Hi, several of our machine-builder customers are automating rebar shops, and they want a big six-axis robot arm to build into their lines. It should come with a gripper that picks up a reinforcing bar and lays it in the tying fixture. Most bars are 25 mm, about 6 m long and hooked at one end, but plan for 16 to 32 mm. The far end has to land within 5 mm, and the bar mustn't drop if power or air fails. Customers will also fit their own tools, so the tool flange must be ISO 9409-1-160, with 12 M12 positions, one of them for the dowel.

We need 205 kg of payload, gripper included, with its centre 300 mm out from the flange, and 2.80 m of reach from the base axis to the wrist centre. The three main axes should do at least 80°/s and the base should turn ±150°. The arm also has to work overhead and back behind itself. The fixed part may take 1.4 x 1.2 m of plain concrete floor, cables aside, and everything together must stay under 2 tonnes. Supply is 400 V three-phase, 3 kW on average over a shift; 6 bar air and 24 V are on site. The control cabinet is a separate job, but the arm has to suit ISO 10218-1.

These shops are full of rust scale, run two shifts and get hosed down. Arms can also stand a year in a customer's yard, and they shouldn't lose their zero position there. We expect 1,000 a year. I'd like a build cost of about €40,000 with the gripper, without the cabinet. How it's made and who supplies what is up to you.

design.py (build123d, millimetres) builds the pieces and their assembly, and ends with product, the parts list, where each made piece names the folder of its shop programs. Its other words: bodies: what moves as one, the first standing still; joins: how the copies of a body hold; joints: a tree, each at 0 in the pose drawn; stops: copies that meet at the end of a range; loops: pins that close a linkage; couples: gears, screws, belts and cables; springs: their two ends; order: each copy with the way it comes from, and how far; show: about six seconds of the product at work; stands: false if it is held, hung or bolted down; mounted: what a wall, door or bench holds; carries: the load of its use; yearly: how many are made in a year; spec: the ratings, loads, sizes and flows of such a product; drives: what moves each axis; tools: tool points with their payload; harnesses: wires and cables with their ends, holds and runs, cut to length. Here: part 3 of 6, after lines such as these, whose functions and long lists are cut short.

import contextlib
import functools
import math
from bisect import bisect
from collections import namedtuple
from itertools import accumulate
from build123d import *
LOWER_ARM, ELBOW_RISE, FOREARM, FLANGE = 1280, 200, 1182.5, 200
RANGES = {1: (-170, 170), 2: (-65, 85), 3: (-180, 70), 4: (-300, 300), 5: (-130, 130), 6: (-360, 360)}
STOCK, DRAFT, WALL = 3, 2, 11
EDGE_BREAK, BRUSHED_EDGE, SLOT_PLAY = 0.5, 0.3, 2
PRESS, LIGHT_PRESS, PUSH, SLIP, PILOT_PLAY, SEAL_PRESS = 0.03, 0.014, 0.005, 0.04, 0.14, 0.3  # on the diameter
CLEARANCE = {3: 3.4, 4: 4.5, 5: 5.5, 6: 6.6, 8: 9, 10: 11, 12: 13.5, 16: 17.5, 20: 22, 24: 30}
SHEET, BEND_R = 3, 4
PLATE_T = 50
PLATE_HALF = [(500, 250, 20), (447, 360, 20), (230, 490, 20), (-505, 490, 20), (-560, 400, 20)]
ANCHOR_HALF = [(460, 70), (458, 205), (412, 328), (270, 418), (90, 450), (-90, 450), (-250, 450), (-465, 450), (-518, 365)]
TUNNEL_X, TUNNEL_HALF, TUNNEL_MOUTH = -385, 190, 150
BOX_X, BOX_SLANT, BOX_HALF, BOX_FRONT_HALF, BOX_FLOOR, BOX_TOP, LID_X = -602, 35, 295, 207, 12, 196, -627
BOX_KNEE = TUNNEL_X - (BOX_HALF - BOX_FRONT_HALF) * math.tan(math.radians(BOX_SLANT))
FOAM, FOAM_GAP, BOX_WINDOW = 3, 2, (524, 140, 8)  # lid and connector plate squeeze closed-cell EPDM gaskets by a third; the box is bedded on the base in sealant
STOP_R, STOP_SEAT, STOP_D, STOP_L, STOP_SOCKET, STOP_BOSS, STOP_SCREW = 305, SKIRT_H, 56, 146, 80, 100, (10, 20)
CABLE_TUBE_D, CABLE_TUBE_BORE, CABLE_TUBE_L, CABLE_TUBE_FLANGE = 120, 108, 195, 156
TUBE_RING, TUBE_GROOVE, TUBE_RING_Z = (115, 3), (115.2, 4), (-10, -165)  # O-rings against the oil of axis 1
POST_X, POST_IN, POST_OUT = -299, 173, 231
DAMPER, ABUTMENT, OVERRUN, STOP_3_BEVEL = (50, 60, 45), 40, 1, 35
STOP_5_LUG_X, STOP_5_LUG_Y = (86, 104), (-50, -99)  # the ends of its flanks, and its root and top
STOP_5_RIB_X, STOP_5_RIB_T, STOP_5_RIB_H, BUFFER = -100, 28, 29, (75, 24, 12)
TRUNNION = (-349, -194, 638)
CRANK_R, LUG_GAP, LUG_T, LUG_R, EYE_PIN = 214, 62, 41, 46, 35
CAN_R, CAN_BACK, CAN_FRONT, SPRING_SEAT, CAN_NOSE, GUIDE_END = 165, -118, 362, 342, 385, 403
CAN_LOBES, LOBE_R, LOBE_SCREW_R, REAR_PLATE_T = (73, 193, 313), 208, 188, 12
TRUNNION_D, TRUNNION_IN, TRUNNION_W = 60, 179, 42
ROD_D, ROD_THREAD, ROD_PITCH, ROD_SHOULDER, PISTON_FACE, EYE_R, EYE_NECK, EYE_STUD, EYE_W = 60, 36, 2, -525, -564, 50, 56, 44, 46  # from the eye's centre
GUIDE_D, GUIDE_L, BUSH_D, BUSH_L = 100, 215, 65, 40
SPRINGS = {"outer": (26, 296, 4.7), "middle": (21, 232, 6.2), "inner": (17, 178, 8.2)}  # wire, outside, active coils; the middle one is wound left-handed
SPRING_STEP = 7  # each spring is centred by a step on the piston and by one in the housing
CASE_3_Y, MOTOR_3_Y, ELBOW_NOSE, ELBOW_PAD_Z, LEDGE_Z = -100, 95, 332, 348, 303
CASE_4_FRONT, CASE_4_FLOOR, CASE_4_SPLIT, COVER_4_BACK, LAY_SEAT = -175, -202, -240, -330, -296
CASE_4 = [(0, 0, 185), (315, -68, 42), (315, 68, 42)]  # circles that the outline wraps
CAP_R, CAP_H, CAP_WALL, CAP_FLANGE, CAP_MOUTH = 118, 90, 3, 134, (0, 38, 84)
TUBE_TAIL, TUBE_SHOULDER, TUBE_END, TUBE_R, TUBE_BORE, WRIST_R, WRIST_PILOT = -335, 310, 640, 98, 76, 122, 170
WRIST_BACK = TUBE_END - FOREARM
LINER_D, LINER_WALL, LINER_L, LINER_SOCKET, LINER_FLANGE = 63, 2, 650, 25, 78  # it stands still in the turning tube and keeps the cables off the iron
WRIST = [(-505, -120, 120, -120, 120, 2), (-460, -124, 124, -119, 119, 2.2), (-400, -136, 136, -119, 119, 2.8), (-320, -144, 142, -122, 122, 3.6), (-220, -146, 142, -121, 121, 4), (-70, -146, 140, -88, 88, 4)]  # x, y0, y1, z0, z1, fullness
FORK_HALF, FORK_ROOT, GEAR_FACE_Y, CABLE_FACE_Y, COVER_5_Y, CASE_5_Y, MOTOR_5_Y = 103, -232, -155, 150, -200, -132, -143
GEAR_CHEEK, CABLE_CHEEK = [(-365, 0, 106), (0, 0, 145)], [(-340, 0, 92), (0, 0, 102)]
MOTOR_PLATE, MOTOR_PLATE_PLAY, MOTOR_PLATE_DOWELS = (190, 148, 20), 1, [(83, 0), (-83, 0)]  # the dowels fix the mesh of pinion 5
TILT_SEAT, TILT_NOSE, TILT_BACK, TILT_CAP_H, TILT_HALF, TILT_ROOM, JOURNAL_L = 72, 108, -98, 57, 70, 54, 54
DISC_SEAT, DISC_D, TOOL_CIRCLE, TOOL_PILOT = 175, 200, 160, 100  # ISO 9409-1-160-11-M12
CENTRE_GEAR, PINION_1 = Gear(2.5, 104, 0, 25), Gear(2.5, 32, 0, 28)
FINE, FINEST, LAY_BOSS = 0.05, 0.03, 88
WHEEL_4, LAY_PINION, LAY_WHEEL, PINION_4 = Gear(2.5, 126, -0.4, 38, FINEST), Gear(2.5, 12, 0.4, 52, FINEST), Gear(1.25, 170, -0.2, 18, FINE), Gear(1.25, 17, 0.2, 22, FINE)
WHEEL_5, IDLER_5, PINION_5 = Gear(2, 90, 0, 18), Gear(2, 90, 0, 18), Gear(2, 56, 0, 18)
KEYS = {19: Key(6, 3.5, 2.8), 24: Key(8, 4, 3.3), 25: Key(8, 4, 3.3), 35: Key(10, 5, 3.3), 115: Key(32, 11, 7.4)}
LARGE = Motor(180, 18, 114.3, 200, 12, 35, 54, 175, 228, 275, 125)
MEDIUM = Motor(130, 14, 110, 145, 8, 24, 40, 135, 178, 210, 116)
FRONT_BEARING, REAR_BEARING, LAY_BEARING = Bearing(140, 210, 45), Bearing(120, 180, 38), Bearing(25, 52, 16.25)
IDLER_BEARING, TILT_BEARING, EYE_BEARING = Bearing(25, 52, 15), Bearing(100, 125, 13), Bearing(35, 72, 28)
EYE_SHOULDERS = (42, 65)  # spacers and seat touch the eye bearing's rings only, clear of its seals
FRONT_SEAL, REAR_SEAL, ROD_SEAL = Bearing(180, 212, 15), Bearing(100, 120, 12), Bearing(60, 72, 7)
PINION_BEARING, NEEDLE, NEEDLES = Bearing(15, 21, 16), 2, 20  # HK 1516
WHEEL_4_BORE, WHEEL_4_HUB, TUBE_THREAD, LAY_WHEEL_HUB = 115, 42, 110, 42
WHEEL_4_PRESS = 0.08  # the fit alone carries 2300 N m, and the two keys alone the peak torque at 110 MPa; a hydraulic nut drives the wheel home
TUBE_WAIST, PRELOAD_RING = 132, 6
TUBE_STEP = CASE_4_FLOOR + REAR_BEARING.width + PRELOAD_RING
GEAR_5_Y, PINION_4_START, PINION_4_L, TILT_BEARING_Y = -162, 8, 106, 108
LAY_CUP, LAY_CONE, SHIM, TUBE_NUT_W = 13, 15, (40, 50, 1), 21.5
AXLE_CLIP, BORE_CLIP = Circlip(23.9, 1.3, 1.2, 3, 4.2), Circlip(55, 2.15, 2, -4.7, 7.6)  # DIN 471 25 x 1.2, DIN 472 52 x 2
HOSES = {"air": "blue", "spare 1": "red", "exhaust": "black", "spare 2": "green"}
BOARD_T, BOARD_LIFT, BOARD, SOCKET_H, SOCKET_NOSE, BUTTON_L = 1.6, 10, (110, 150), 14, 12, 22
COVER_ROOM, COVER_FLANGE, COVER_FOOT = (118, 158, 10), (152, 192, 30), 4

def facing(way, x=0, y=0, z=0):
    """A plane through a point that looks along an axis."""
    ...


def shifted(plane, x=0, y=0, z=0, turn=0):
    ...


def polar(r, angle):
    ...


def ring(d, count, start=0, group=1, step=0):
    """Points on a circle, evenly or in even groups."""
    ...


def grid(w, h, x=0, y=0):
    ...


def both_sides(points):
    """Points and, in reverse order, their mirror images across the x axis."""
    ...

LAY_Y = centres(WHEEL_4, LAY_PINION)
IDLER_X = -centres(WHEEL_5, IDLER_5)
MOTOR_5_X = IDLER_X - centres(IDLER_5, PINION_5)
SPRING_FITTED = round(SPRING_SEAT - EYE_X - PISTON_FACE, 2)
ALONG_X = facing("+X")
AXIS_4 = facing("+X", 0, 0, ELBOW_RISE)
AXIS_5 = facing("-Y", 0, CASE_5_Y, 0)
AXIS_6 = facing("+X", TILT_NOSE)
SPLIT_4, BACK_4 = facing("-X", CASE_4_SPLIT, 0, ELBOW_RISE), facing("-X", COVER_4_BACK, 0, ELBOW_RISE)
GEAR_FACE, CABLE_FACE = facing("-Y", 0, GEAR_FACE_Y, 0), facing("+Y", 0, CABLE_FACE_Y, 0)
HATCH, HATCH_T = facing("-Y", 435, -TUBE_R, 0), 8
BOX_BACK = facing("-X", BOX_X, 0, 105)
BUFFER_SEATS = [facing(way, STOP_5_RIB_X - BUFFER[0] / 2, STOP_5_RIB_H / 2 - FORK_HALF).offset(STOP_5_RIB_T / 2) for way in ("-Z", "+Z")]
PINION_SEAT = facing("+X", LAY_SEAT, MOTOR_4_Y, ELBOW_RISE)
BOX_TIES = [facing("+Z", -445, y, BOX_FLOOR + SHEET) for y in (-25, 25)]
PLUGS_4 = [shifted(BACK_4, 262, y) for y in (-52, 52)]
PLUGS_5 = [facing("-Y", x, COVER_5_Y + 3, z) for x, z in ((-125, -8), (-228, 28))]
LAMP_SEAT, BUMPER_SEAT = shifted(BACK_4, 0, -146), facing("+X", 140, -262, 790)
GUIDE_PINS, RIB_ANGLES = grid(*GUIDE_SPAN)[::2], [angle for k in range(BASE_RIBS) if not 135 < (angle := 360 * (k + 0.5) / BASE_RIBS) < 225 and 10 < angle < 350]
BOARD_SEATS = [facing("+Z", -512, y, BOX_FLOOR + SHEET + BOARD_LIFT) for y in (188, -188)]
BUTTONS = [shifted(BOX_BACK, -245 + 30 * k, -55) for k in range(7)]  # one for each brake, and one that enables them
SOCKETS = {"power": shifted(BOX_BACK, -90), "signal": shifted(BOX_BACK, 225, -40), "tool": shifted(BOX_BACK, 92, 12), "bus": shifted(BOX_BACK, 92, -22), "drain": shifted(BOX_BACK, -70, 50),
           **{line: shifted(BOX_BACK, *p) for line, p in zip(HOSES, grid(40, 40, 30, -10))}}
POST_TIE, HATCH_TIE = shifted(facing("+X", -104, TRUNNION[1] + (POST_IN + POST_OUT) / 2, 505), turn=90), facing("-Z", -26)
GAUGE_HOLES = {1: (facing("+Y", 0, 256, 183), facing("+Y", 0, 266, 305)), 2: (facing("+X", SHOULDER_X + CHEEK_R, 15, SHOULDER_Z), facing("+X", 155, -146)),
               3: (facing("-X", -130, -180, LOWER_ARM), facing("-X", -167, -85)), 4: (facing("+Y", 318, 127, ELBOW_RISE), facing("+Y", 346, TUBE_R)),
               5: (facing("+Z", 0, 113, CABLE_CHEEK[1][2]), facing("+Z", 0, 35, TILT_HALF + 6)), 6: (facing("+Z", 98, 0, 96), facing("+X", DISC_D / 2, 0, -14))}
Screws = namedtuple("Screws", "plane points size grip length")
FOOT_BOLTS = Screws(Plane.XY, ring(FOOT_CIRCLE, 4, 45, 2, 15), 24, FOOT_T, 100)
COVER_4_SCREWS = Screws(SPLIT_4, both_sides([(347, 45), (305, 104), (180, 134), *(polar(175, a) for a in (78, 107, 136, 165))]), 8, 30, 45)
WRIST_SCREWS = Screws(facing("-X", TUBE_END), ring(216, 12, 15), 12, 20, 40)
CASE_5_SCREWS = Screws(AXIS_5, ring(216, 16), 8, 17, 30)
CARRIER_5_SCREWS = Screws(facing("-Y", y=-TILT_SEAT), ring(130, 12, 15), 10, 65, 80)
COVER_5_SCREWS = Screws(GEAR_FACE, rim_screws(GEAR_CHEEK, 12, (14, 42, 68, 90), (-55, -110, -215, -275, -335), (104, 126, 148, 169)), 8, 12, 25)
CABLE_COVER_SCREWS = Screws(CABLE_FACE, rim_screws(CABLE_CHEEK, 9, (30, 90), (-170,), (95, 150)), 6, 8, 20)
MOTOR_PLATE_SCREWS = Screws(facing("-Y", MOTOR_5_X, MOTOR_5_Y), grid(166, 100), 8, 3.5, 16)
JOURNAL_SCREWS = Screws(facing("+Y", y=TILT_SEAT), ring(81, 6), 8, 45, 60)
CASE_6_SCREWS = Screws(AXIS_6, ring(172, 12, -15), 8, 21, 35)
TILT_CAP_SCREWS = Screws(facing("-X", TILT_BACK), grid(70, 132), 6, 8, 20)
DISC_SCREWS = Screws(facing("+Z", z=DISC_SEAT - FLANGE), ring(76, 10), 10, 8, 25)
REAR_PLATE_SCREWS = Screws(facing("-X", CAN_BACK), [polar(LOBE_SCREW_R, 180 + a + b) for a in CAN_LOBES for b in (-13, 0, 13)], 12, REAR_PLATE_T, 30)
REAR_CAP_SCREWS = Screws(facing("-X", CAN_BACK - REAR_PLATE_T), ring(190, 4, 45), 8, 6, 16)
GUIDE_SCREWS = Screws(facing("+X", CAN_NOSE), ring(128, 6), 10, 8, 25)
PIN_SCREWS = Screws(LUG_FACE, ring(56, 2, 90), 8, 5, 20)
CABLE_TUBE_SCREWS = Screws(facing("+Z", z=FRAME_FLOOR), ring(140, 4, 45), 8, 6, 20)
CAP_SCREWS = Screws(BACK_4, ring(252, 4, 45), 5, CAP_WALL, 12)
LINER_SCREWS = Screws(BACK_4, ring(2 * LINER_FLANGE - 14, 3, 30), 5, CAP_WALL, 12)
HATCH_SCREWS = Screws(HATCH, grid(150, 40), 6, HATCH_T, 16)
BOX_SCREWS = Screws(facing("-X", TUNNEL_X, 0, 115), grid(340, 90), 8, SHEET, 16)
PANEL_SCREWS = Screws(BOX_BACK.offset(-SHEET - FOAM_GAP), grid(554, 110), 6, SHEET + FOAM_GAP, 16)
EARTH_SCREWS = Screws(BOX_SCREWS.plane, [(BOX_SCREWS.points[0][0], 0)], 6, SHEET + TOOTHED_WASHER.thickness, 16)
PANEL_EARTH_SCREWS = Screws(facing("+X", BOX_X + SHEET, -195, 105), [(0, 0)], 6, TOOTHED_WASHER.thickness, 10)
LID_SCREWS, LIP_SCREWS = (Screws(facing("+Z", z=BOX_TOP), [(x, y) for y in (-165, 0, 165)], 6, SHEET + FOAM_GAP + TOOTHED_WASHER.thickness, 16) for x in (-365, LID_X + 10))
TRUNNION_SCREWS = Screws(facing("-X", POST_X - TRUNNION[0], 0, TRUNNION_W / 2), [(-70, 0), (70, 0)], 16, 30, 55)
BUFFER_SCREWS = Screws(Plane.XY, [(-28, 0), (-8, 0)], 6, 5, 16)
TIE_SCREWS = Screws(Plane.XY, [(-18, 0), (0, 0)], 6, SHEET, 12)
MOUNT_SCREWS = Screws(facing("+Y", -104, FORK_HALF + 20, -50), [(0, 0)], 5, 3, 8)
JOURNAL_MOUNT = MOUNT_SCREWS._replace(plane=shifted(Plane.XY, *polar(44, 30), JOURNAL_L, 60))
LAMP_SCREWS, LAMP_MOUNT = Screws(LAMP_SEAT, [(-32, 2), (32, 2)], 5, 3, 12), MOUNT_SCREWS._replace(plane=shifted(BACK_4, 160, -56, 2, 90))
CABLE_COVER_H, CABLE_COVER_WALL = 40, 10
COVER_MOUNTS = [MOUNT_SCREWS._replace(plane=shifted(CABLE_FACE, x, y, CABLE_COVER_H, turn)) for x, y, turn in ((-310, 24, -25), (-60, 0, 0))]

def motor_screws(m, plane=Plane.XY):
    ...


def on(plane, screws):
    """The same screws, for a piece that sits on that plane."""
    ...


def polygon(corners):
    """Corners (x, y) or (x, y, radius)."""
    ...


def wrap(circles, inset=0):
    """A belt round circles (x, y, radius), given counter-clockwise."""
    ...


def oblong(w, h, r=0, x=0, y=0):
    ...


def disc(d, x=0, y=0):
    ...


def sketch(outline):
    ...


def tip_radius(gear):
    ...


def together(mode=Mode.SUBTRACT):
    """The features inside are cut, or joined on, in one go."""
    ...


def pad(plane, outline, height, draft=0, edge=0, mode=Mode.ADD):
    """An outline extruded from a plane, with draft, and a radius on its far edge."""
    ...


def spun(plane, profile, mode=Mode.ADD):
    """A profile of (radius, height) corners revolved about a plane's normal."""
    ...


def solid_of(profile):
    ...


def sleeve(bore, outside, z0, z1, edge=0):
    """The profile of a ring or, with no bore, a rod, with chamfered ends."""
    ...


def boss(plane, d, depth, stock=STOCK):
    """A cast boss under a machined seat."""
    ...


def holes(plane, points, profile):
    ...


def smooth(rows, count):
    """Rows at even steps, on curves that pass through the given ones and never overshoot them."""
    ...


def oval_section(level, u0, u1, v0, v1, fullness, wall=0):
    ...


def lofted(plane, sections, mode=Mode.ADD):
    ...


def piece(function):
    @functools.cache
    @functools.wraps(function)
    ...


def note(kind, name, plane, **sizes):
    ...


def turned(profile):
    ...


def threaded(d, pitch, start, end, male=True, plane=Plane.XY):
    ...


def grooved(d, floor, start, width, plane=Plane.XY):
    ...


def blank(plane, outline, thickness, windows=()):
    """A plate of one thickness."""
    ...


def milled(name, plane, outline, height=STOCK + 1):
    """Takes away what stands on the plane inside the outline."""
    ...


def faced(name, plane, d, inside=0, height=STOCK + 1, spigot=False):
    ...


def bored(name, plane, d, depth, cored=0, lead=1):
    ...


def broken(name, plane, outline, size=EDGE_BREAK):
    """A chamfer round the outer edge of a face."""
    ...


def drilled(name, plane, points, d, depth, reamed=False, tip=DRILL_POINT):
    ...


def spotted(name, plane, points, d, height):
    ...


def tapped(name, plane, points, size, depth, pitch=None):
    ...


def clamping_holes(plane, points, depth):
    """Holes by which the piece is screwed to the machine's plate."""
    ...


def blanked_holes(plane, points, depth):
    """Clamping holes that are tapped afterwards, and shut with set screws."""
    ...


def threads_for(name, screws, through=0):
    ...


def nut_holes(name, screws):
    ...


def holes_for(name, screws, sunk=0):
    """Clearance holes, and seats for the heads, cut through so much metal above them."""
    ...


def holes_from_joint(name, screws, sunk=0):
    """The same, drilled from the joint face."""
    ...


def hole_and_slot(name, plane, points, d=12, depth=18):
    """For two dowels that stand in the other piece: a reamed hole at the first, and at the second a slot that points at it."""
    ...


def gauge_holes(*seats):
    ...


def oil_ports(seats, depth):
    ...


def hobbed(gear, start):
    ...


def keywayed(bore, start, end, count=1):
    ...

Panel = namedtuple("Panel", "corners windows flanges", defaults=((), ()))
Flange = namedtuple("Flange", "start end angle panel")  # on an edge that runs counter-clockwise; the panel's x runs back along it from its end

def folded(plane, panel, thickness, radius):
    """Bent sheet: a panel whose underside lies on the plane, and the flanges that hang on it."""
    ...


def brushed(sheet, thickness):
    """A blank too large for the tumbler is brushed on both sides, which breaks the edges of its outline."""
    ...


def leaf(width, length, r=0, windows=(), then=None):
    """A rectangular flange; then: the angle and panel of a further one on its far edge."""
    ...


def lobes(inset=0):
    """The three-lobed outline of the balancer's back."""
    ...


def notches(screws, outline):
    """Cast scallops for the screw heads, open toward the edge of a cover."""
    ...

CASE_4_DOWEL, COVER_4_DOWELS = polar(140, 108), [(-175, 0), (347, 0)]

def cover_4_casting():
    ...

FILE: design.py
@piece
def make_gear_cover():
    seat = facing("+X", LAY_SEAT, LAY_Y, ELBOW_RISE)
    with BuildPart() as cover:
        add(cover_4_casting())
        with together():
            milled("joint face", AXIS_4.offset(CASE_4_SPLIT), wrap(CASE_4, -10))
            hole_and_slot("dowels", AXIS_4.offset(CASE_4_SPLIT), COVER_4_DOWELS[::-1], 8, 14)
            faced("layshaft boss", seat, LAY_BOSS + 10)
            bored("layshaft bearing seat", seat, LAY_BEARING.outside - PRESS, LAY_BEARING.width + SHIM[2])
            faced("pinion boss", PINION_SEAT, PINION_BEARING.outside + 25)
            bored("pinion bearing seat", PINION_SEAT, PINION_BEARING.outside - LIGHT_PRESS, PINION_BEARING.width + 1)
            faced("cap seat", BACK_4, 2 * CAP_FLANGE + 4, 0, 3)
            bored("seal seat", BACK_4, REAR_SEAL.outside, REAR_SEAL.width + 0.5)
            bored("tube passage", BACK_4.offset(-REAR_SEAL.width - 0.5), 106, 6, lead=0)
            holes_from_joint("cover screws", COVER_4_SCREWS, 3)
            threads_for("cap screws", CAP_SCREWS)
            threads_for("liner screws", LINER_SCREWS)
            oil_ports(PLUGS_4, 21)
            milled("lamp seat", LAMP_SEAT, oblong(104, 32, 12), 3)
            threads_for("lamp screws", LAMP_SCREWS)
            threads_for("tie mount screw", LAMP_MOUNT)
    return cover.part


# ================================================================ forearm tube
def tube_profile():
    """The turned outside, from the tail to the seal land."""
    rear, front, wheel = REAR_BEARING.bore / 2 + PRESS / 2, FRONT_BEARING.bore / 2 + PRESS / 2, (WHEEL_4_BORE + WHEEL_4_PRESS) / 2
    nut, tail, land = TUBE_THREAD / 2, REAR_SEAL.bore / 2, FRONT_SEAL.bore / 2
    hub = CASE_4_FLOOR - WHEEL_4_HUB + 5
    return [(tail - 1.5, TUBE_TAIL), (tail, TUBE_TAIL + 4), (tail, -268), (nut - 1.5, -268), (nut, -266.5), (nut, hub), (wheel - 1, hub), (wheel, hub + 1),
            (wheel, CASE_4_FLOOR + 2), (rear - 1, CASE_4_FLOOR + 2), (rear, CASE_4_FLOOR + 3), (rear, TUBE_STEP), (TUBE_WAIST / 2, TUBE_STEP), (TUBE_WAIST / 2, 250),
            (front - 1, 260), (front, 263), (front, TUBE_SHOULDER), (land - 8, TUBE_SHOULDER), (land, TUBE_SHOULDER + 4), (land, ELBOW_NOSE + 4), (TUBE_R - 1, ELBOW_NOSE + 4), (TUBE_R + 6, ELBOW_NOSE + 11)]


@functools.cache
def tube_skin():
    with BuildPart() as skin:
        spun(ALONG_X, [(0, TUBE_TAIL - 4), (53, TUBE_TAIL - 2), (53, -275), (63, -255), (63, TUBE_STEP - 7), (TUBE_WAIST / 2 + STOCK, TUBE_STEP - STOCK), (TUBE_WAIST / 2 + STOCK, 245),
                       (73, 255), (73, TUBE_SHOULDER - 4), (93, TUBE_SHOULDER - 2), (93, ELBOW_NOSE - 2), (TUBE_R, ELBOW_NOSE + 2),
                       (TUBE_R - 2, 520, 300), (91, FLANGE_BACK - STOCK, 5), (WRIST_R + 2, FLANGE_BACK - STOCK), (WRIST_R + 2, TUBE_END + 2), (88, TUBE_END + STOCK), (88, TUBE_END + 7), (0, TUBE_END + 9)])
        pad(HATCH.offset(-40), oblong(190, 96, 36), 40 + STOCK, 4, 2)
        pad(shifted(HATCH, 135, 0, -20), oblong(44, 30, 10), 21, 4, 3)
    return skin.part


@functools.cache
def tube_room():
    with BuildPart() as room:
        spun(ALONG_X, [(0, TUBE_TAIL - 70), (TUBE_BORE / 2, TUBE_TAIL - 70), (TUBE_BORE / 2, -190), (54, -126), (54, 250, 40), (56, 310, 40), (82, 354, 30), (82, 540), (76, 600), (76, TUBE_END + 80), (0, TUBE_END + 80)])
        pad(HATCH.offset(-50), oblong(124, 56, 24), 90)
    return room.part


@piece
def make_forearm_tube():
    key, pilot = KEYS[WHEEL_4_BORE], (WRIST_PILOT - PILOT_PLAY) / 2
    nose = [(pilot - 1, TUBE_END + 5), (pilot, TUBE_END + 4), (pilot, TUBE_END), (WRIST_R - 1, TUBE_END), (WRIST_R, TUBE_END - 1), (WRIST_R, TUBE_END - 32)]
    with BuildPart() as tube:
        add(tube_skin())
        add(tube_room(), mode=Mode.SUBTRACT)
        with together():
            note("turned", "journals and flange", ALONG_X, tail=tube_profile(), nose=nose)
            spun(ALONG_X, [(0, TUBE_TAIL), *tube_profile(), (TUBE_R + 6, TUBE_TAIL - 10), (0, TUBE_TAIL - 10)], Mode.SUBTRACT)
            spun(ALONG_X, [(0, TUBE_END + 5), *nose, (WRIST_R + 9, TUBE_END - 32), (WRIST_R + 9, TUBE_END + 15), (0, TUBE_END + 15)], Mode.SUBTRACT)
            threaded(TUBE_THREAD, 2, -268, CASE_4_FLOOR - WHEEL_4_HUB + 1, plane=ALONG_X)
            grooved(2 * WRIST_R, 2 * TUBE_R - 2, FLANGE_BACK - STOCK - 1, STOCK + 1, ALONG_X)  # the seat of the wrist screws
            for seat in TUBE_KEYS:
                milled("keyway", seat, oblong(TUBE_KEY_L + 12, key.width, 6), key.inside + 1)
            gauge_holes(GAUGE_HOLES[4][1])
            milled("hatch seat", HATCH, oblong(192, 110, 20))
            threads_for("hatch screws", HATCH_SCREWS)
            drilled("wrist screws", facing("+X", TUBE_END), WRIST_SCREWS.points, CLEARANCE[12], 25)
            drilled("wrist dowel", facing("+X", TUBE_END), [WRIST_DOWEL], 10, 13, True)
        spun(ALONG_X, [(WRIST_R - EDGE_BREAK, FLANGE_BACK), (WRIST_R + EDGE_BREAK, FLANGE_BACK), (WRIST_R + EDGE_BREAK, FLANGE_BACK + 2 * EDGE_BREAK)], Mode.SUBTRACT)
    return tube.part


TUBE_KEY_L, FLANGE_BACK = 36, TUBE_END - WRIST_SCREWS.grip  # the nut shuts the keys in
TUBE_KEYS = [facing(way, CASE_4_FLOOR - WHEEL_4_HUB + 0.2 + TUBE_KEY_L / 2).offset(WHEEL_4_BORE / 2 - KEYS[WHEEL_4_BORE].inside) for way in ("+Y", "-Y")]
WRIST_DOWEL = (108, 0)


# ================================================================ wrist
@functools.cache
def wrist_skin():
    with BuildPart() as skin:
        lofted(ALONG_X, [oval_section(*row) for row in smooth(WRIST, 12)])
        spun(ALONG_X, [(0, WRIST_BACK - STOCK), (WRIST_R + 2, WRIST_BACK - STOCK), (WRIST_R + 2, -500, 6), (112, -486), (0, -486)])
        pad(GEAR_FACE.offset(-75), wrap(GEAR_CHEEK), 75 + STOCK)
        pad(CABLE_FACE.offset(-65), wrap(CABLE_CHEEK), 65 + STOCK)
        pad(facing("+Z", FORK_ROOT + 250, 0, -200), oblong(500, 2 * FORK_HALF, 55), 400, mode=Mode.SUBTRACT)
        half = STOP_5_RIB_T / 2
        pad(facing("-X", STOP_5_RIB_X, -FORK_HALF), polygon(both_sides([(STOP_5_RIB_H, half, 2), (0, half, 2), (0, half + 4), (-4, half + 4)])), STOP_5_RIB_X - FORK_ROOT)  # the stop rib
        spun(AXIS_5, [(0, -40), (93, -40), (93, STOCK, 2), (116, STOCK, 4), (116, 40), (0, 40)], Mode.SUBTRACT)
    return skin.part


@functools.cache
def wrist_room():
    with BuildPart() as room:
        rows = [(-500, -88, 88, -88, 88, 2), (-455, -118, 120, -115, 115, 2.2), (-400, -126, 134, -118, 118, 2.8), (-320, -130, 140, -121, 121, 3.6), (FORK_ROOT - WALL, -130, 140, -121, 121, 3.9)]
        lofted(ALONG_X, [oval_section(*row, WALL) for row in smooth(rows, 9)])
        spun(ALONG_X, sleeve(0, 144, WRIST_BACK - 60, -480))
        pad(facing("-Y", MOTOR_5_X), oblong(138, 138, 12), 200)
        pad(facing("+Y"), wrap([(-340, 0, 73), (-262, -58, 16), (-262, 58, 16)]), 190)
        pad(facing("-Y", y=200), wrap(CABLE_CHEEK, 18), 200 - FORK_HALF - 20, edge=4)
    return room.part


WRIST_CLAMPING = facing("+X", FORK_ROOT), ring(120, 2, 90, 3, 45)


@piece
def make_wrist_housing():
    back = facing("-X", WRIST_BACK)
    with BuildPart() as wrist:
        add(wrist_skin())
        add(wrist_room(), mode=Mode.SUBTRACT)
        with together():
            milled("gear cover face", GEAR_FACE, wrap(GEAR_CHEEK, -6))
            tapped("gear cover screws", GEAR_FACE, COVER_5_SCREWS.points, COVER_5_SCREWS.size, 17)
            bored("reducer 5 seat", GEAR_FACE, 240, CASE_5_Y - GEAR_FACE_Y)
            bored("reducer 5 pilot", AXIS_5, 194, -CASE_5_Y - FORK_HALF + 1)
            threads_for("reducer 5 screws", CASE_5_SCREWS)
            milled("motor plate seat", MOTOR_PLATE_SCREWS.plane, oblong(MOTOR_PLATE[0] + MOTOR_PLATE_PLAY, MOTOR_PLATE[1] + MOTOR_PLATE_PLAY, MOTOR_PLATE[2]), MOTOR_5_Y - GEAR_FACE_Y)
            threads_for("motor plate screws", MOTOR_PLATE_SCREWS)
            drilled("motor plate dowels", MOTOR_PLATE_SCREWS.plane, MOTOR_PLATE_DOWELS, 8, 16, True)
            drilled("idler axle", GEAR_FACE, [(IDLER_X, 0)], 20, 30, True)
            blanked_holes(*WRIST_CLAMPING, WALL + 1)
            threads_for("buffer screws", on(BUFFER_SEATS[0], BUFFER_SCREWS), STOP_5_RIB_T)
            faced("flange", back, 2 * WRIST_R + 16, 130)
            bored("tube pilot", back, WRIST_PILOT, 6, 140)
            threads_for("wrist screws", WRIST_SCREWS._replace(plane=back))
            drilled("wrist dowel", back, [WRIST_DOWEL], 10, 14, True)
            milled("cable cover face", CABLE_FACE, wrap(CABLE_CHEEK, -6))
            threads_for("cable cover screws", CABLE_COVER_SCREWS)
            bored("support bearing seat", facing("+Y", y=FORK_HALF + 20), TILT_BEARING.outside, FORK_HALF + 20 - TILT_BEARING_Y)
            threads_for("tie mount screw", MOUNT_SCREWS)
            bored("journal passage", facing("+Y", y=TILT_BEARING_Y), 117, TILT_BEARING_Y - FORK_HALF + 1, lead=0)
            gauge_holes(GAUGE_HOLES[5][0])
            spotted("hose gland", HOSE_GLAND, [(0, 0)], 36, 10)
            tapped("gland thread", HOSE_GLAND, [(0, 0)], 25, 20, 1.5)
    return wrist.part


HOSE_GLAND = facing("-Z", -425, 0, -115)


def dome(face, cheek, rim, height, slope, wall, edge):
    """A cast side cover: a rim, a sloping shoulder and a flat top, hollow inside an edge for the screws."""
    with BuildPart(mode=Mode.PRIVATE) as cover:
        extrude(Plane.XY.offset(-2) * sketch(wrap(cheek)), rim + 2, taper=DRAFT)
        extrude(cover.faces().sort_by(Axis.Z)[-1], height - rim, taper=slope)
        fillet([e for e in cover.edges() if e.bounding_box().size.Z < 0.01 and e.center().Z > 0], 10)
        pad(Plane.XY.offset(-2), wrap(cheek, edge), height - wall + 2, DRAFT, 4, Mode.SUBTRACT)
    add(face.location * cover.part)


@functools.cache
def cover_5_casting():
    top = facing("-Y", y=COVER_5_Y)
    with BuildPart() as cover:
        dome(GEAR_FACE, GEAR_CHEEK, 32, GEAR_FACE_Y - COVER_5_Y, 77, 14, 26)
        pad(shifted(top, IDLER_X, 0, 1).reverse(), oblong(150, 100, 26), 2.5, 45, mode=Mode.SUBTRACT)
        for x, d in ((0, 150), (MOTOR_5_X, 76)):
            spun(shifted(top, x), [(0, -3), (d / 2 - 3, -3), (d / 2 + 1, 1), (0, 1)], Mode.SUBTRACT)
    return cover.part


@piece
def make_wrist_cover():
    with BuildPart() as cover:
        add(cover_5_casting())
        with together():
            milled("joint face", facing("+Y", y=GEAR_FACE_Y), wrap(GEAR_CHEEK, -10), 3)
            holes_from_joint("cover screws", COVER_5_SCREWS, 26)
            oil_ports(PLUGS_5, 16)
            tapped("accessory holes", facing("-Y", y=COVER_5_Y), grid(100, 76, -132), 6, 7)
    return cover.part


@functools.cache
def cable_cover_casting():
    with BuildPart() as cover:
        dome(CABLE_FACE, CABLE_CHEEK, 30, CABLE_COVER_H, 62, CABLE_COVER_WALL, 20)
        for mount in COVER_MOUNTS:
            boss(mount.plane.offset(-CABLE_COVER_WALL).reverse(), 16, 2)
    return cover.part


@piece
def make_cable_cover():
    with BuildPart() as cover:
        add(cable_cover_casting())
        with together():
            milled("joint face", facing("-Y", y=CABLE_FACE_Y), wrap(CABLE_CHEEK, -10), 3)
            holes_from_joint("cover screws", CABLE_COVER_SCREWS, 33)
            for mount in COVER_MOUNTS:
                threads_for("tie mount screw", mount)
    return cover.part


def tilt_lug_outline():
    """Each flank is parallel to the buffer that it meets."""
    across, along = polar(1, 180 - RANGES[5][1] - OVERRUN)
    root, tip = ((x, (x * along - STOP_5_RIB_T / 2 - BUFFER[2]) / across, 3) for x in STOP_5_LUG_X)
    return polygon(both_sides([(TILT_NOSE + STOCK, tip[1]), tip, root]))


@functools.cache
def tilt_skin():
    with BuildPart() as skin:
        pad(facing("+X", TILT_BACK - STOCK), oblong(2 * TILT_HALF, 2 * TILT_HALF + 12, 30), 190)
        spun(ALONG_X, [(0, 62), (66, 62), (74, 85, 6), (96, 86, 3), (96, TILT_NOSE + STOCK), (0, TILT_NOSE + STOCK)])
        spun(facing("-Y"), [(0, 30), (70, 30), (88, 48, 8), (87, TILT_SEAT + 6), (0, TILT_SEAT + 6)])
        boss(facing("+Y", y=TILT_SEAT + 4), 116, 20, 2)
        pad(facing("-Y", y=STOP_5_LUG_Y[0]), tilt_lug_outline(), STOP_5_LUG_Y[0] - STOP_5_LUG_Y[1], edge=2)  # the stop lug
    return skin.part

@functools.cache
def tilt_room():
    with BuildPart() as room:
        pad(facing("+X", TILT_BACK - 50), oblong(2 * TILT_ROOM, 2 * TILT_ROOM, 16), TILT_NOSE - TILT_BACK + 100)
    return room.part


@piece
def make_tilt_housing():
    with BuildPart() as tilt:
        add(tilt_skin())
        add(tilt_room(), mode=Mode.SUBTRACT)
        with together():
            faced("reducer 6 seat", AXIS_6, 264, 100)
            bored("reducer 6 pilot", AXIS_6, 150, 21, 104)
            threads_for("reducer 6 screws", CASE_6_SCREWS)
            milled("cap seat", TILT_CAP_SCREWS.plane, oblong(160, 170, 20))
            threads_for("cap screws", TILT_CAP_SCREWS)
            bored("reducer 5 pilot", CARRIER_5_SCREWS.plane.offset(6), 160, 6)
            threads_for("reducer 5 screws", CARRIER_5_SCREWS, TILT_SEAT - TILT_ROOM + 6)
            bored("journal pilot", JOURNAL_SCREWS.plane.offset(6), TILT_BEARING.bore + 2 * SLIP, 6)
            bored("cable way", JOURNAL_SCREWS.plane, 62, TILT_SEAT - TILT_ROOM + 1)
            threads_for("journal screws", JOURNAL_SCREWS, TILT_SEAT - TILT_ROOM)
            gauge_holes(GAUGE_HOLES[5][1], GAUGE_HOLES[6][0])
    return tilt.part


@functools.cache
def tilt_cap_casting():
    seat = TILT_CAP_SCREWS.plane.offset(-2)
    with BuildPart() as cap:
        pad(seat, oblong(2 * TILT_HALF, 2 * TILT_HALF + 12, 30), TILT_CAP_H + 2, 4, 14)
        pad(seat, oblong(2 * TILT_ROOM + 12, 2 * TILT_ROOM - 4, 18), TILT_CAP_H - 6, DRAFT, 8, Mode.SUBTRACT)
        notches(TILT_CAP_SCREWS, oblong(2 * TILT_HALF, 2 * TILT_HALF + 12, 30))
    return cap.part


@piece
def make_motor_cap():
    with BuildPart() as cap:
        add(tilt_cap_casting())
        with together():
            milled("joint face", facing("+X", TILT_BACK), oblong(170, 180, 20), 3)
            holes_for("cap screws", TILT_CAP_SCREWS, 3)
    return cap.part


# ================================================================ floor plate, pins and tubes
@piece
def make_floor_plate():
    top = facing("+Z", z=PLATE_T)
    with BuildPart() as plate:
        blank(Plane.XY, polygon(both_sides(PLATE_HALF)), PLATE_T)
        clamping_holes(top, both_sides(ANCHOR_HALF[2::5]), PLATE_T + 2)  # they are the pilots of four anchor holes
        broken("top", top, polygon(both_sides(PLATE_HALF)), 2 * EDGE_BREAK)
        drilled("anchors", top, both_sides(ANCHOR_HALF), 22, PLATE_T + 1)
        tapped("foot bolts", top, FOOT_BOLTS.points, 24, PLATE_T + 8)
        drilled("guide pins", top, GUIDE_PINS, 16, PLATE_T + 3, True)
    return plate.part


@piece
def make_cable_tube():
    r, bore, flange = CABLE_TUBE_D / 2 - SLIP, CABLE_TUBE_BORE / 2, CABLE_TUBE_FLANGE / 2
    with BuildPart() as tube:
        turned([(r - 1, -CABLE_TUBE_L), (r, 2 - CABLE_TUBE_L), (r, 0), (flange, 0), (flange, 5), (flange - 1, 6), (bore + 3, 6), (bore, 3), (bore, 3 - CABLE_TUBE_L), (bore + 3, -CABLE_TUBE_L)])
        for z in TUBE_RING_Z:
            grooved(2 * r, TUBE_GROOVE[0], z - TUBE_GROOVE[1] / 2, TUBE_GROOVE[1])
        holes_for("flange screws", CABLE_TUBE_SCREWS._replace(plane=Plane.XY))
    return tube.part


@piece
def make_stop_pin():
    with BuildPart() as pin:
        turned(sleeve(0, STOP_D - 2 * SLIP, -STOP_SOCKET, STOP_L, 2))
    return pin.part


@piece
def make_tilt_journal():
    r, seat, end = (TILT_BEARING.bore + LIGHT_PRESS) / 2, TILT_BEARING_Y + TILT_BEARING.width - TILT_SEAT, JOURNAL_L
    with BuildPart() as journal:
        turned([(r - 1, 0), (r, 1), (r, seat), (r + 4, seat), (r + 4, end - 1), (r + 3, end), (32, end), (30, end - 2), (30, 1), (31, 0)])
        holes_for("screws", JOURNAL_SCREWS._replace(plane=Plane.XY), end - JOURNAL_SCREWS.grip)
        threads_for("tie mount screw", JOURNAL_MOUNT)
    return journal.part


@piece
def make_turning_disc():
    r, seat, pilot = DISC_D / 2, DISC_SEAT - FLANGE, TOOL_PILOT / 2
    with BuildPart() as flange:  # ISO 9409-1-160-11-M12
        turned([(0, seat), (64, seat), (64, seat - 2), (65, seat - 3), (r - 1, seat - 3), (r, seat - 2), (r, -1), (r - 1, 0), (pilot + 1, 0), (pilot, -1), (pilot, -7), (pilot - 2, -7),
                (pilot - 2, seat + DISC_SCREWS.grip), (0, seat + DISC_SCREWS.grip)])
        holes_for("reducer screws", DISC_SCREWS)
        tapped("tool screws", Plane.XY, ring(TOOL_CIRCLE, 12)[1:], 12, 33)
        drilled("tool dowel", Plane.XY, ring(TOOL_CIRCLE, 1), 12, 16, True)
        gauge_holes(GAUGE_HOLES[6][1])
    return flange.part


# ================================================================ gears
def spur_gear(gear, bore):
    turned(sleeve(bore, 2 * tip_radius(gear), 0, gear.width, 0.8))
    keywayed(bore, 0, gear.width)
    hobbed(gear, 0)


@piece
def make_pinion_1():
    with BuildPart() as gear:
        spur_gear(PINION_1, LARGE.shaft)
    return gear.part


@piece
def make_pinion_5():
    with BuildPart() as gear:
        spur_gear(PINION_5, MEDIUM.shaft)
    return gear.part


@piece
def make_wheel_5():
    with BuildPart() as gear:
        spur_gear(WHEEL_5, 25)
    return gear.part


IDLER_HUB, AXLE_SHANK, AXLE_END = (34, -3, 22), (20 + 1.5 * PRESS, 28), 19


@piece
def make_idler():
    r, w, seat, (hub, low, top) = tip_radius(IDLER_5), IDLER_5.width, IDLER_BEARING.outside / 2, IDLER_HUB
    with BuildPart() as gear:
        turned([(seat - 3, low), (hub, low), (hub, 0), (r - 0.8, 0), (r, 0.8), (r, w - 0.8), (r - 0.8, w), (hub, w), (hub, top), (seat + 0.8, top), (seat, top - 0.8), (seat, 0), (seat - 3, 0)])
        grooved(2 * seat, BORE_CLIP.groove, IDLER_BEARING.width, BORE_CLIP.slot)
        hobbed(IDLER_5, 0)
    return gear.part


@piece
def make_idler_axle():
    gap, shank, seat = GEAR_FACE_Y - GEAR_5_Y, AXLE_SHANK[0] / 2, (IDLER_BEARING.bore + LIGHT_PRESS) / 2
    foot = -gap - AXLE_SHANK[1]
    with BuildPart() as axle:
        turned([(0, foot), (shank - 1, foot), (shank, foot + 2), (shank, -gap), (16, -gap), (16, 0), (seat, 0), (seat, AXLE_END - 1), (seat - 1, AXLE_END), (0, AXLE_END)])
        grooved(2 * seat, AXLE_CLIP.groove, IDLER_BEARING.width, AXLE_CLIP.slot)
    return axle.part


@piece
def make_pinion_4():
    r, bore, hub = tip_radius(PINION_4), MEDIUM.shaft / 2, 21
    neck, journal = r - 2.25 * PINION_4.module - 0.3, PINION_BEARING.bore / 2
    with BuildPart() as gear:
        turned([(0, 42), (bore, 42), (bore, 1), (bore + 1, 0), (hub - 1, 0), (hub, 1), (hub, 48), (neck, 62), (neck, PINION_4_L - PINION_4.width),
                (r, PINION_4_L - PINION_4.width), (r, PINION_4_L - 0.8), (r - 0.8, PINION_4_L), (journal, PINION_4_L), (journal, PINION_4_END - 1), (journal - 0.6, PINION_4_END), (0, PINION_4_END)])
        keywayed(MEDIUM.shaft, 0, 34)
        hobbed(PINION_4, PINION_4_L - PINION_4.width)
    return gear.part


LAY_SPAN, PINION_4_END = CASE_4_FLOOR - LAY_SEAT, CASE_4_FRONT - PINION_4_START - LAY_SEAT + PINION_BEARING.width
LAY_KEY, LAY_KEY_L = shifted(facing("+X", 12.5 - KEYS[25].inside, 0, LAY_SPAN - LAY_WHEEL_HUB / 2), turn=90), 32


@piece
def make_layshaft():
    r, journal, end = tip_radius(LAY_PINION), (LAY_BEARING.bore + PRESS) / 2, LAY_SPAN + 16
    with BuildPart() as shaft:
        turned([(0, -16), (journal - 1, -16), (journal, -15), (journal, 0), (r - 3, 0), (r, 2), (r, LAY_PINION.width), (journal, LAY_PINION.width), (journal, end - 1), (journal - 1, end), (0, end)])
        milled("keyway", LAY_KEY, oblong(LAY_KEY_L, 8, 4), KEYS[25].inside + 1)
        hobbed(LAY_PINION, 0)
    return shaft.part


@piece
def make_lay_wheel():
    r, start = tip_radius(LAY_WHEEL), 15
    end = start + LAY_WHEEL.width
    with BuildPart() as gear:
        turned([(22, 0), (22, start), (r - 0.5, start), (r, start + 0.5), (r, end - 0.5), (r - 0.5, end), (22, end), (22, LAY_WHEEL_HUB - 4), (18, LAY_WHEEL_HUB),
                (13.3, LAY_WHEEL_HUB), (12.5, LAY_WHEEL_HUB - 0.8), (12.5, 0.8), (13.3, 0)])
        keywayed(25, 0, LAY_WHEEL_HUB)
        hobbed(LAY_WHEEL, start)
    return gear.part


@piece
def make_preload_ring():
    with BuildPart() as spacer:
        turned(sleeve(REAR_BEARING.bore + 0.2, TUBE_WAIST, 0, PRELOAD_RING, 0.6))
    return spacer.part


def wheel_4_forging():
    r, top, under = tip_radius(WHEEL_4), WHEEL_4_HUB + 2, WHEEL_4_HUB - WHEEL_4.width - 2
    return [(0, 18), (51, 18, 6), (54, -2, 2), (73, -2, 2), (75, 4, 2), (87, 4, 2), (89, 15, 6), (135, 15, 8), (138, under, 2), (r + 2, under, 2), (r + 4, 23), (r + 2, top, 2), (138, top, 2),
            (135, 31, 8), (89, 31, 8), (86, top, 2), (54, top, 2), (51, 28, 6), (0, 28)]


@piece
def make_wheel_4():
    step, d = WHEEL_4_HUB - WHEEL_4.width, 2 * tip_radius(WHEEL_4)
    with BuildPart() as gear:
        spun(Plane.XY, wheel_4_forging())
        clamping_holes(facing("+Z", z=31), ring(224, 4, 45), 19)
        faced("face", facing("+Z", z=WHEEL_4_HUB), d + 12)
        note("blank", "tips", facing("+Z", z=step - 2), outline=disc(d), thickness=WHEEL_4.width + 2)
        spun(Plane.XY, sleeve(d, d + 20, 0, WHEEL_4_HUB), Mode.SUBTRACT)
        faced("hub face", facing("-Z"), 160)
        faced("rim", facing("-Z", z=step), d + 12, 250)
        bored("hub", facing("+Z", z=WHEEL_4_HUB), WHEEL_4_BORE, WHEEL_4_HUB + 0.5)
        keywayed(WHEEL_4_BORE, 0, WHEEL_4_HUB, len(TUBE_KEYS))
        hobbed(WHEEL_4, step)
    return gear.part


# ================================================================ balancer
@piece
def make_rear_plate():
    with BuildPart() as plate:
        blank(REAR_PLATE_SCREWS.plane, lobes(), REAR_PLATE_T, [disc(130), *(disc(CLEARANCE[12], *p) for p in REAR_PLATE_SCREWS.points)])
        brushed(plate, REAR_PLATE_T)
        threads_for("cap screws", REAR_CAP_SCREWS, REAR_PLATE_T)
    return plate.part


@piece
def make_rear_cap():
    with BuildPart() as cap:
        turned([(0, 13), (52, 13), (65, 0), (106, 0), (106, 5), (105, 6), (74, 6), (56, 18), (0, 18)])
        holes_for("screws", REAR_CAP_SCREWS._replace(plane=Plane.XY))
    return cap.part


GUIDE_HEAD = GUIDE_END - CAN_NOSE
BUSH_SEATS = (GUIDE_HEAD - GUIDE_L, GUIDE_HEAD - ROD_SEAL.width - BUSH_L)


@piece
def make_rod_guide():
    r, tail, seat, free, seal = GUIDE_D / 2 - SLIP / 2, GUIDE_HEAD - GUIDE_L, BUSH_D / 2, ROD_D / 2 + 1, ROD_SEAL.outside / 2
    with BuildPart() as guide:
        turned([(38, tail), (43, tail + 14), (43, -56), (r, -44), (r, 0), (77, 0), (77, GUIDE_HEAD - 2), (75, GUIDE_HEAD), (seal + 0.5, GUIDE_HEAD), (seal, GUIDE_HEAD - 1),
                (seal, GUIDE_HEAD - ROD_SEAL.width), (seat, GUIDE_HEAD - ROD_SEAL.width), (seat, BUSH_SEATS[1]), (free, BUSH_SEATS[1]), (free, tail + BUSH_L), (seat, tail + BUSH_L), (seat, tail + 1), (seat + 0.5, tail)])
        holes_for("flange screws", GUIDE_SCREWS._replace(plane=Plane.XY), GUIDE_HEAD - GUIDE_SCREWS.grip)
    return guide.part


PISTON_HUB, ROD_TAIL, ROD_PLAY = 36, 72, 0.06


@piece
def make_piston_rod():
    r, t, tail, front = (ROD_D - ROD_PLAY) / 2, ROD_THREAD / 2, ROD_SHOULDER - ROD_TAIL, -EYE_NECK
    with BuildPart() as rod:
        turned([(0, tail), (t - 2, tail), (t, tail + 2), (t, ROD_SHOULDER), (r - 1, ROD_SHOULDER), (r, ROD_SHOULDER + 1), (r, front - 4), (r - 1.5, front),
                (t + 0.5, front), (t + 0.5, front - 5), (t - 1.08, front - 7), (t - 1.08, front - 56), (0, front - 56)])
        threaded(ROD_THREAD, ROD_PITCH, tail, ROD_SHOULDER - PISTON_HUB + 3)
        spun(Plane.XY, sleeve(0, ROD_THREAD, front - 46, front), Mode.SUBTRACT)
        threaded(ROD_THREAD, ROD_PITCH, front - 5, front - 46, False)
    return rod.part


@piece
def make_rod_eye():
    t, tip = ROD_THREAD / 2, -EYE_NECK - EYE_STUD
    with BuildPart() as eye:
        turned([(0, tip), (t - 2, tip), (t, tip + 2), (t, -EYE_NECK), (ROD_D / 2, -EYE_NECK), (EYE_R, -12, EYE_R), (EYE_R, EYE_R, EYE_R - 4), (0, EYE_R)])
        threaded(ROD_THREAD, ROD_PITCH, tip, -EYE_NECK - 4)
        for way in ("-X", "+X"):
            milled("flat", facing(way).offset(EYE_W / 2), oblong(130, 136, 12), EYE_R - EYE_W / 2 + 1)
        face = facing("-X").offset(EYE_W / 2)
        bored("bearing seat", face, EYE_BEARING.outside, (EYE_W + EYE_BEARING.width) / 2)
        bored("passage", facing("-X").offset(-EYE_BEARING.width / 2), EYE_SHOULDERS[1], (EYE_W - EYE_BEARING.width) / 2 + 0.5, lead=0)
    return eye.part


@piece
def make_piston():
    face, bore = PISTON_FACE - ROD_SHOULDER, ROD_THREAD / 2 + 0.25
    steps = [(outside / 2 - wire - r, face + k * SPRING_STEP + z) for k, (wire, outside, _) in enumerate(SPRINGS.values()) for r, z in ((1, 0), (1, SPRING_STEP - 1), (2, SPRING_STEP))]
    with BuildPart() as piston:
        turned([(bore, -PISTON_HUB), (36, -PISTON_HUB), (40, face - 22), (100, face - 22), (144, face - 13), (144, face - 1), (143, face), *steps, (61, steps[-1][1]), (48, 0), (bore + 1, 0), (bore, -1)])
    return piston.part


@piece
def make_eye_pin():
    r, tip = (EYE_PIN - SLIP) / 2, -LUG_GAP - 2 * LUG_T
    with BuildPart() as pin:
        turned([(0, tip), (r - 1.5, tip), (r, tip + 3), (r, 0), (37, 0), (37, 4), (36, 5), (0, 5)])
        holes_for("screws", PIN_SCREWS._replace(plane=Plane.XY))
    return pin.part


@piece
def make_eye_spacer():
    with BuildPart() as spacer:
        turned(sleeve(EYE_PIN + 0.2, EYE_SHOULDERS[0], 0, (LUG_GAP - EYE_BEARING.width) / 2 - 0.05, 0.5))
    return spacer.part


@functools.cache
def trunnion_casting():
    foot, sole = POST_X - TRUNNION[0], Plane.XY.offset(-2)
    with BuildPart() as bracket:
        pad(sole, polygon(both_sides([(foot + 4, 89, 5), (foot - 33, 89, 6), (foot - 33, 47, 9), (-47, 47, 46)])), TRUNNION_W + 4, DRAFT)
        spun(sole, [(0, 0), (BUSH_D / 2 - 5, 0), (BUSH_D / 2 - 2.5, TRUNNION_W + 4), (0, TRUNNION_W + 4)], Mode.SUBTRACT)
    return bracket.part


@piece
def make_trunnion_bracket():
    with BuildPart() as bracket:
        add(trunnion_casting())
        for side in (facing("-Z"), facing("+Z", z=TRUNNION_W)):
            milled("side", side, oblong(124, 196, 12))
        milled("foot", TRUNNION_SCREWS.plane.reverse(), oblong(196, 60, 6), 5)
        bored("bush seat", Plane.XY.offset(TRUNNION_W), BUSH_D, TRUNNION_W + 0.5)
        holes_for("screws", TRUNNION_SCREWS, 6)
    return bracket.part


def coil(name):
    wire, outside, _ = SPRINGS[name]
    with BuildPart() as spring:
        spun(Plane.XY, sleeve(outside - 2 * wire, outside, 0, SPRING_FITTED))
    return spring.part


def make_outer_spring():
    return coil("outer")


def make_middle_spring():
    return coil("middle")


def make_inner_spring():
    return coil("inner")


# ================================================================ plates, caps and sheet metal
@piece
def make_motor_plate():
    t = MOTOR_5_Y - GEAR_FACE_Y - 2
    with BuildPart() as plate:
        blank(Plane.XY, oblong(*MOTOR_PLATE), t)
        bored("motor pilot", facing("-Z"), MEDIUM.pilot, t + 0.5)
        hole_and_slot("dowels", facing("-Z"), MOTOR_PLATE_DOWELS, 8, t + 1)
        threads_for("motor screws", motor_screws(MEDIUM, facing("-Z")), t)
        holes_for("plate screws", MOTOR_PLATE_SCREWS._replace(plane=Plane.XY), t - MOTOR_PLATE_SCREWS.grip)
    return plate.part


def cap_outside():
    return [(CAP_FLANGE, 0), (CAP_FLANGE - 0.2, CAP_WALL), (CAP_R, CAP_WALL, 1.5), (CAP_R - 5, CAP_H, 22), (0, CAP_H)]


def cap_inside():
    return [(0, CAP_H - CAP_WALL), (CAP_R - 5 - CAP_WALL, CAP_H - CAP_WALL, 22 - CAP_WALL), (CAP_R - CAP_WALL, 0, 4)]


def cap_openings():
    x, y, d = CAP_MOUTH
    return [Pos(x, y) * solid_of(sleeve(0, d, CAP_H - CAP_WALL, CAP_H + 1)), *(Pos(*p) * solid_of(sleeve(0, CLEARANCE[5], 0, CAP_WALL + 1)) for p in CAP_SCREWS.points)]


@piece
def make_cable_cap():
    with BuildPart() as cap:
        spun(Plane.XY, cap_outside() + cap_inside())
        add(cap_openings(), mode=Mode.SUBTRACT)
    return cap.part


@piece
def make_liner_flange():
    r, bore, top = LINER_D / 2, LINER_D / 2 - LINER_WALL, COVER_4_BACK - TUBE_TAIL + 2 * CAP_WALL
    with BuildPart() as flange:  # a bell mouth with a tapered socket for solvent cement
        spun(Plane.XY, [(LINER_FLANGE, 0), (LINER_FLANGE - 0.1, CAP_WALL), (63, CAP_WALL, 2), (58, top, 5), (bore + 0.5, top, 9), (bore, 0), (r + 0.03, 0), (r + 0.27, -LINER_SOCKET),
                        (r + 2.4, -LINER_SOCKET), (r + 2.8, top - CAP_WALL, 5), (56.3, top - CAP_WALL, 2), (61.3, 0, 5)])
        holes(Plane.XY, LINER_SCREWS.points, sleeve(0, CLEARANCE[LINER_SCREWS.size], 0, CAP_WALL))
    return flange.part


@piece
def make_liner():
    with BuildPart() as liner:
        spun(Plane.XY, sleeve(LINER_D - 2 * LINER_WALL, LINER_D, -LINER_L, 0))
    return liner.part


def cleared(screws, dx=0, dy=0):
    return [disc(CLEARANCE[screws.size], x + dx, y + dy) for x, y in screws.points]


@piece
def make_hatch():
    with BuildPart() as hatch:
        blank(Plane.XY, oblong(176, 84, 32), HATCH_T, cleared(HATCH_SCREWS))
        threads_for("cable bracket screws", on(HATCH_TIE, TIE_SCREWS), HATCH_T)
    return hatch.part


BEND = SHEET + BEND_R
SOCKET_HOLES = {"signal": 25, "tool": 16, "bus": 16, "drain": 16} | dict.fromkeys(HOSES, 25)
POWER_SOCKET, POWER_WINDOW, POWER_SCREWS = (120, 43), (108, 35), Screws(SOCKETS["power"], grid(130, 32), 4, 5, 12)  # size 24B
HOOD_SCREWS = Screws(Plane.XY.offset(28), [(-66, 0), (66, 0)], 5, 5, 12)
BOARD_SCREWS = Screws(Plane.XY, grid(96, 136), 3, BOARD_T, 6)
BOARD_COVER_SCREWS = Screws(Plane.XY.offset(-BOARD_LIFT), grid(COVER_FLANGE[0] - 10, 90) + grid(60, COVER_FLANGE[1] - 10), 4, COVER_FOOT, 12)


@piece
def make_connector_box():
    """The floor and the back wall; the other walls are one band, which is welded to them all round."""
    back, half = PANEL_SCREWS.plane.origin.X + BEND, BOX_HALF - SHEET
    floor = both_sides([(TUNNEL_X, BOX_FRONT_HALF, BEND), (BOX_KNEE, BOX_HALF, BEND), (back, BOX_HALF)])
    wall = leaf(2 * half, BOX_TOP - BOX_FLOOR - BEND, 0, [oblong(*BOX_WINDOW, half, BOX_BACK.origin.Z - BOX_FLOOR - BEND)])
    posts = [disc(4.2, *tuple(seat.from_local_coords(p))[:2]) for seat in BOARD_SEATS for p in BOARD_SCREWS.points]
    with BuildPart() as box:
        with together(Mode.ADD):
            folded(facing("+Z", z=BOX_FLOOR), Panel(floor, posts, [Flange((back, half), (back, -half), 90, wall)]), SHEET, BEND_R)
        with together():
            for joint in (PANEL_SCREWS, BATTERY_SCREWS, *(on(seat, TIE_SCREWS) for seat in BOX_TIES), *(on(seat, BOARD_COVER_SCREWS) for seat in BOARD_SEATS)):
                nut_holes("clinch nuts", joint)
    return box.part


@piece
def make_box_wall():
    front = BOX_SCREWS.plane
    top, foot = front.origin.Z - BOX_TOP, front.origin.Z - BOX_FLOOR - SHEET
    first, second = (BEND * math.tan(math.radians(angle / 2)) for angle in (BOX_SLANT, 90 - BOX_SLANT))
    side = leaf(foot - top, BOX_KNEE - PANEL_SCREWS.plane.origin.X - second)
    wing = leaf(foot - top, math.hypot(TUNNEL_X - BOX_KNEE, BOX_HALF - BOX_FRONT_HALF) - first - second, then=(90 - BOX_SLANT, side))
    a, b, c, d = grid(2 * (BOX_FRONT_HALF - first), foot - top, 0, (foot + top) / 2)
    windows = [oblong(2 * TUNNEL_MOUTH - 10, 120, 20, 0, 18), *cleared(BOX_SCREWS), *cleared(EARTH_SCREWS)]
    with BuildPart() as wall:
        folded(front, Panel([a, b, c, d], windows, [Flange(b, c, BOX_SLANT, wing), Flange(d, a, BOX_SLANT, wing)]), SHEET, BEND_R)
    return wall.part


@piece
def make_panel_gasket():
    seat = PANEL_SCREWS.plane
    outline = oblong(2 * BOX_HALF - 4, BOX_TOP - BOX_FLOOR - 2 * BEND, 3, 0, seat.origin.Z - (BOX_TOP + BOX_FLOOR) / 2)
    with BuildPart() as gasket:
        blank(seat, outline, FOAM, [oblong(*BOX_WINDOW), *cleared(PANEL_SCREWS)])
    return gasket.part


@piece
def make_connector_plate():
    inside, half = BOX_BACK.offset(-SHEET), BOX_HALF - 2
    low, top = BOX_FLOOR - inside.origin.Z, BOX_TOP - BEND - inside.origin.Z
    middle = {name: tuple(inside.to_local_coords(seat.origin))[:2] for name, seat in SOCKETS.items()}
    windows = [oblong(*POWER_WINDOW, 3, *middle["power"]), *(disc(d + 0.4, *middle[name]) for name, d in SOCKET_HOLES.items()), *cleared(PANEL_SCREWS),
               *(disc(16.4, *tuple(inside.to_local_coords(seat.origin))[:2]) for seat in BUTTONS)]
    lip = Flange((-half, -top), (half, -top), 90, leaf(2 * half, BOX_X - LID_X - BEND_R, 12))
    with BuildPart() as plate:
        folded(inside, Panel([(-half, -top), (half, -top), (half, -low, 4), (-half, -low, 4)], windows, [lip]), SHEET, BEND_R)
        brushed(plate, SHEET)
        for joint in (LIP_SCREWS, POWER_SCREWS, PANEL_EARTH_SCREWS):
            nut_holes("clinch nuts", joint)
    return plate.part


LID_HALF = [(-335, TUNNEL_HALF, 8), (TUNNEL_X + 4, BOX_FRONT_HALF + 4, 8), (BOX_KNEE + 2, BOX_HALF + 5, 8), (BOX_X, BOX_HALF + 5, 8), (LID_X - 2, BOX_HALF - 14, 8)]


@piece
def make_box_lid():
    with BuildPart() as lid:
        blank(LID_SCREWS.plane.offset(FOAM_GAP), polygon(both_sides(LID_HALF)), SHEET, cleared(LID_SCREWS) + cleared(LIP_SCREWS))
        brushed(lid, SHEET)
    return lid.part
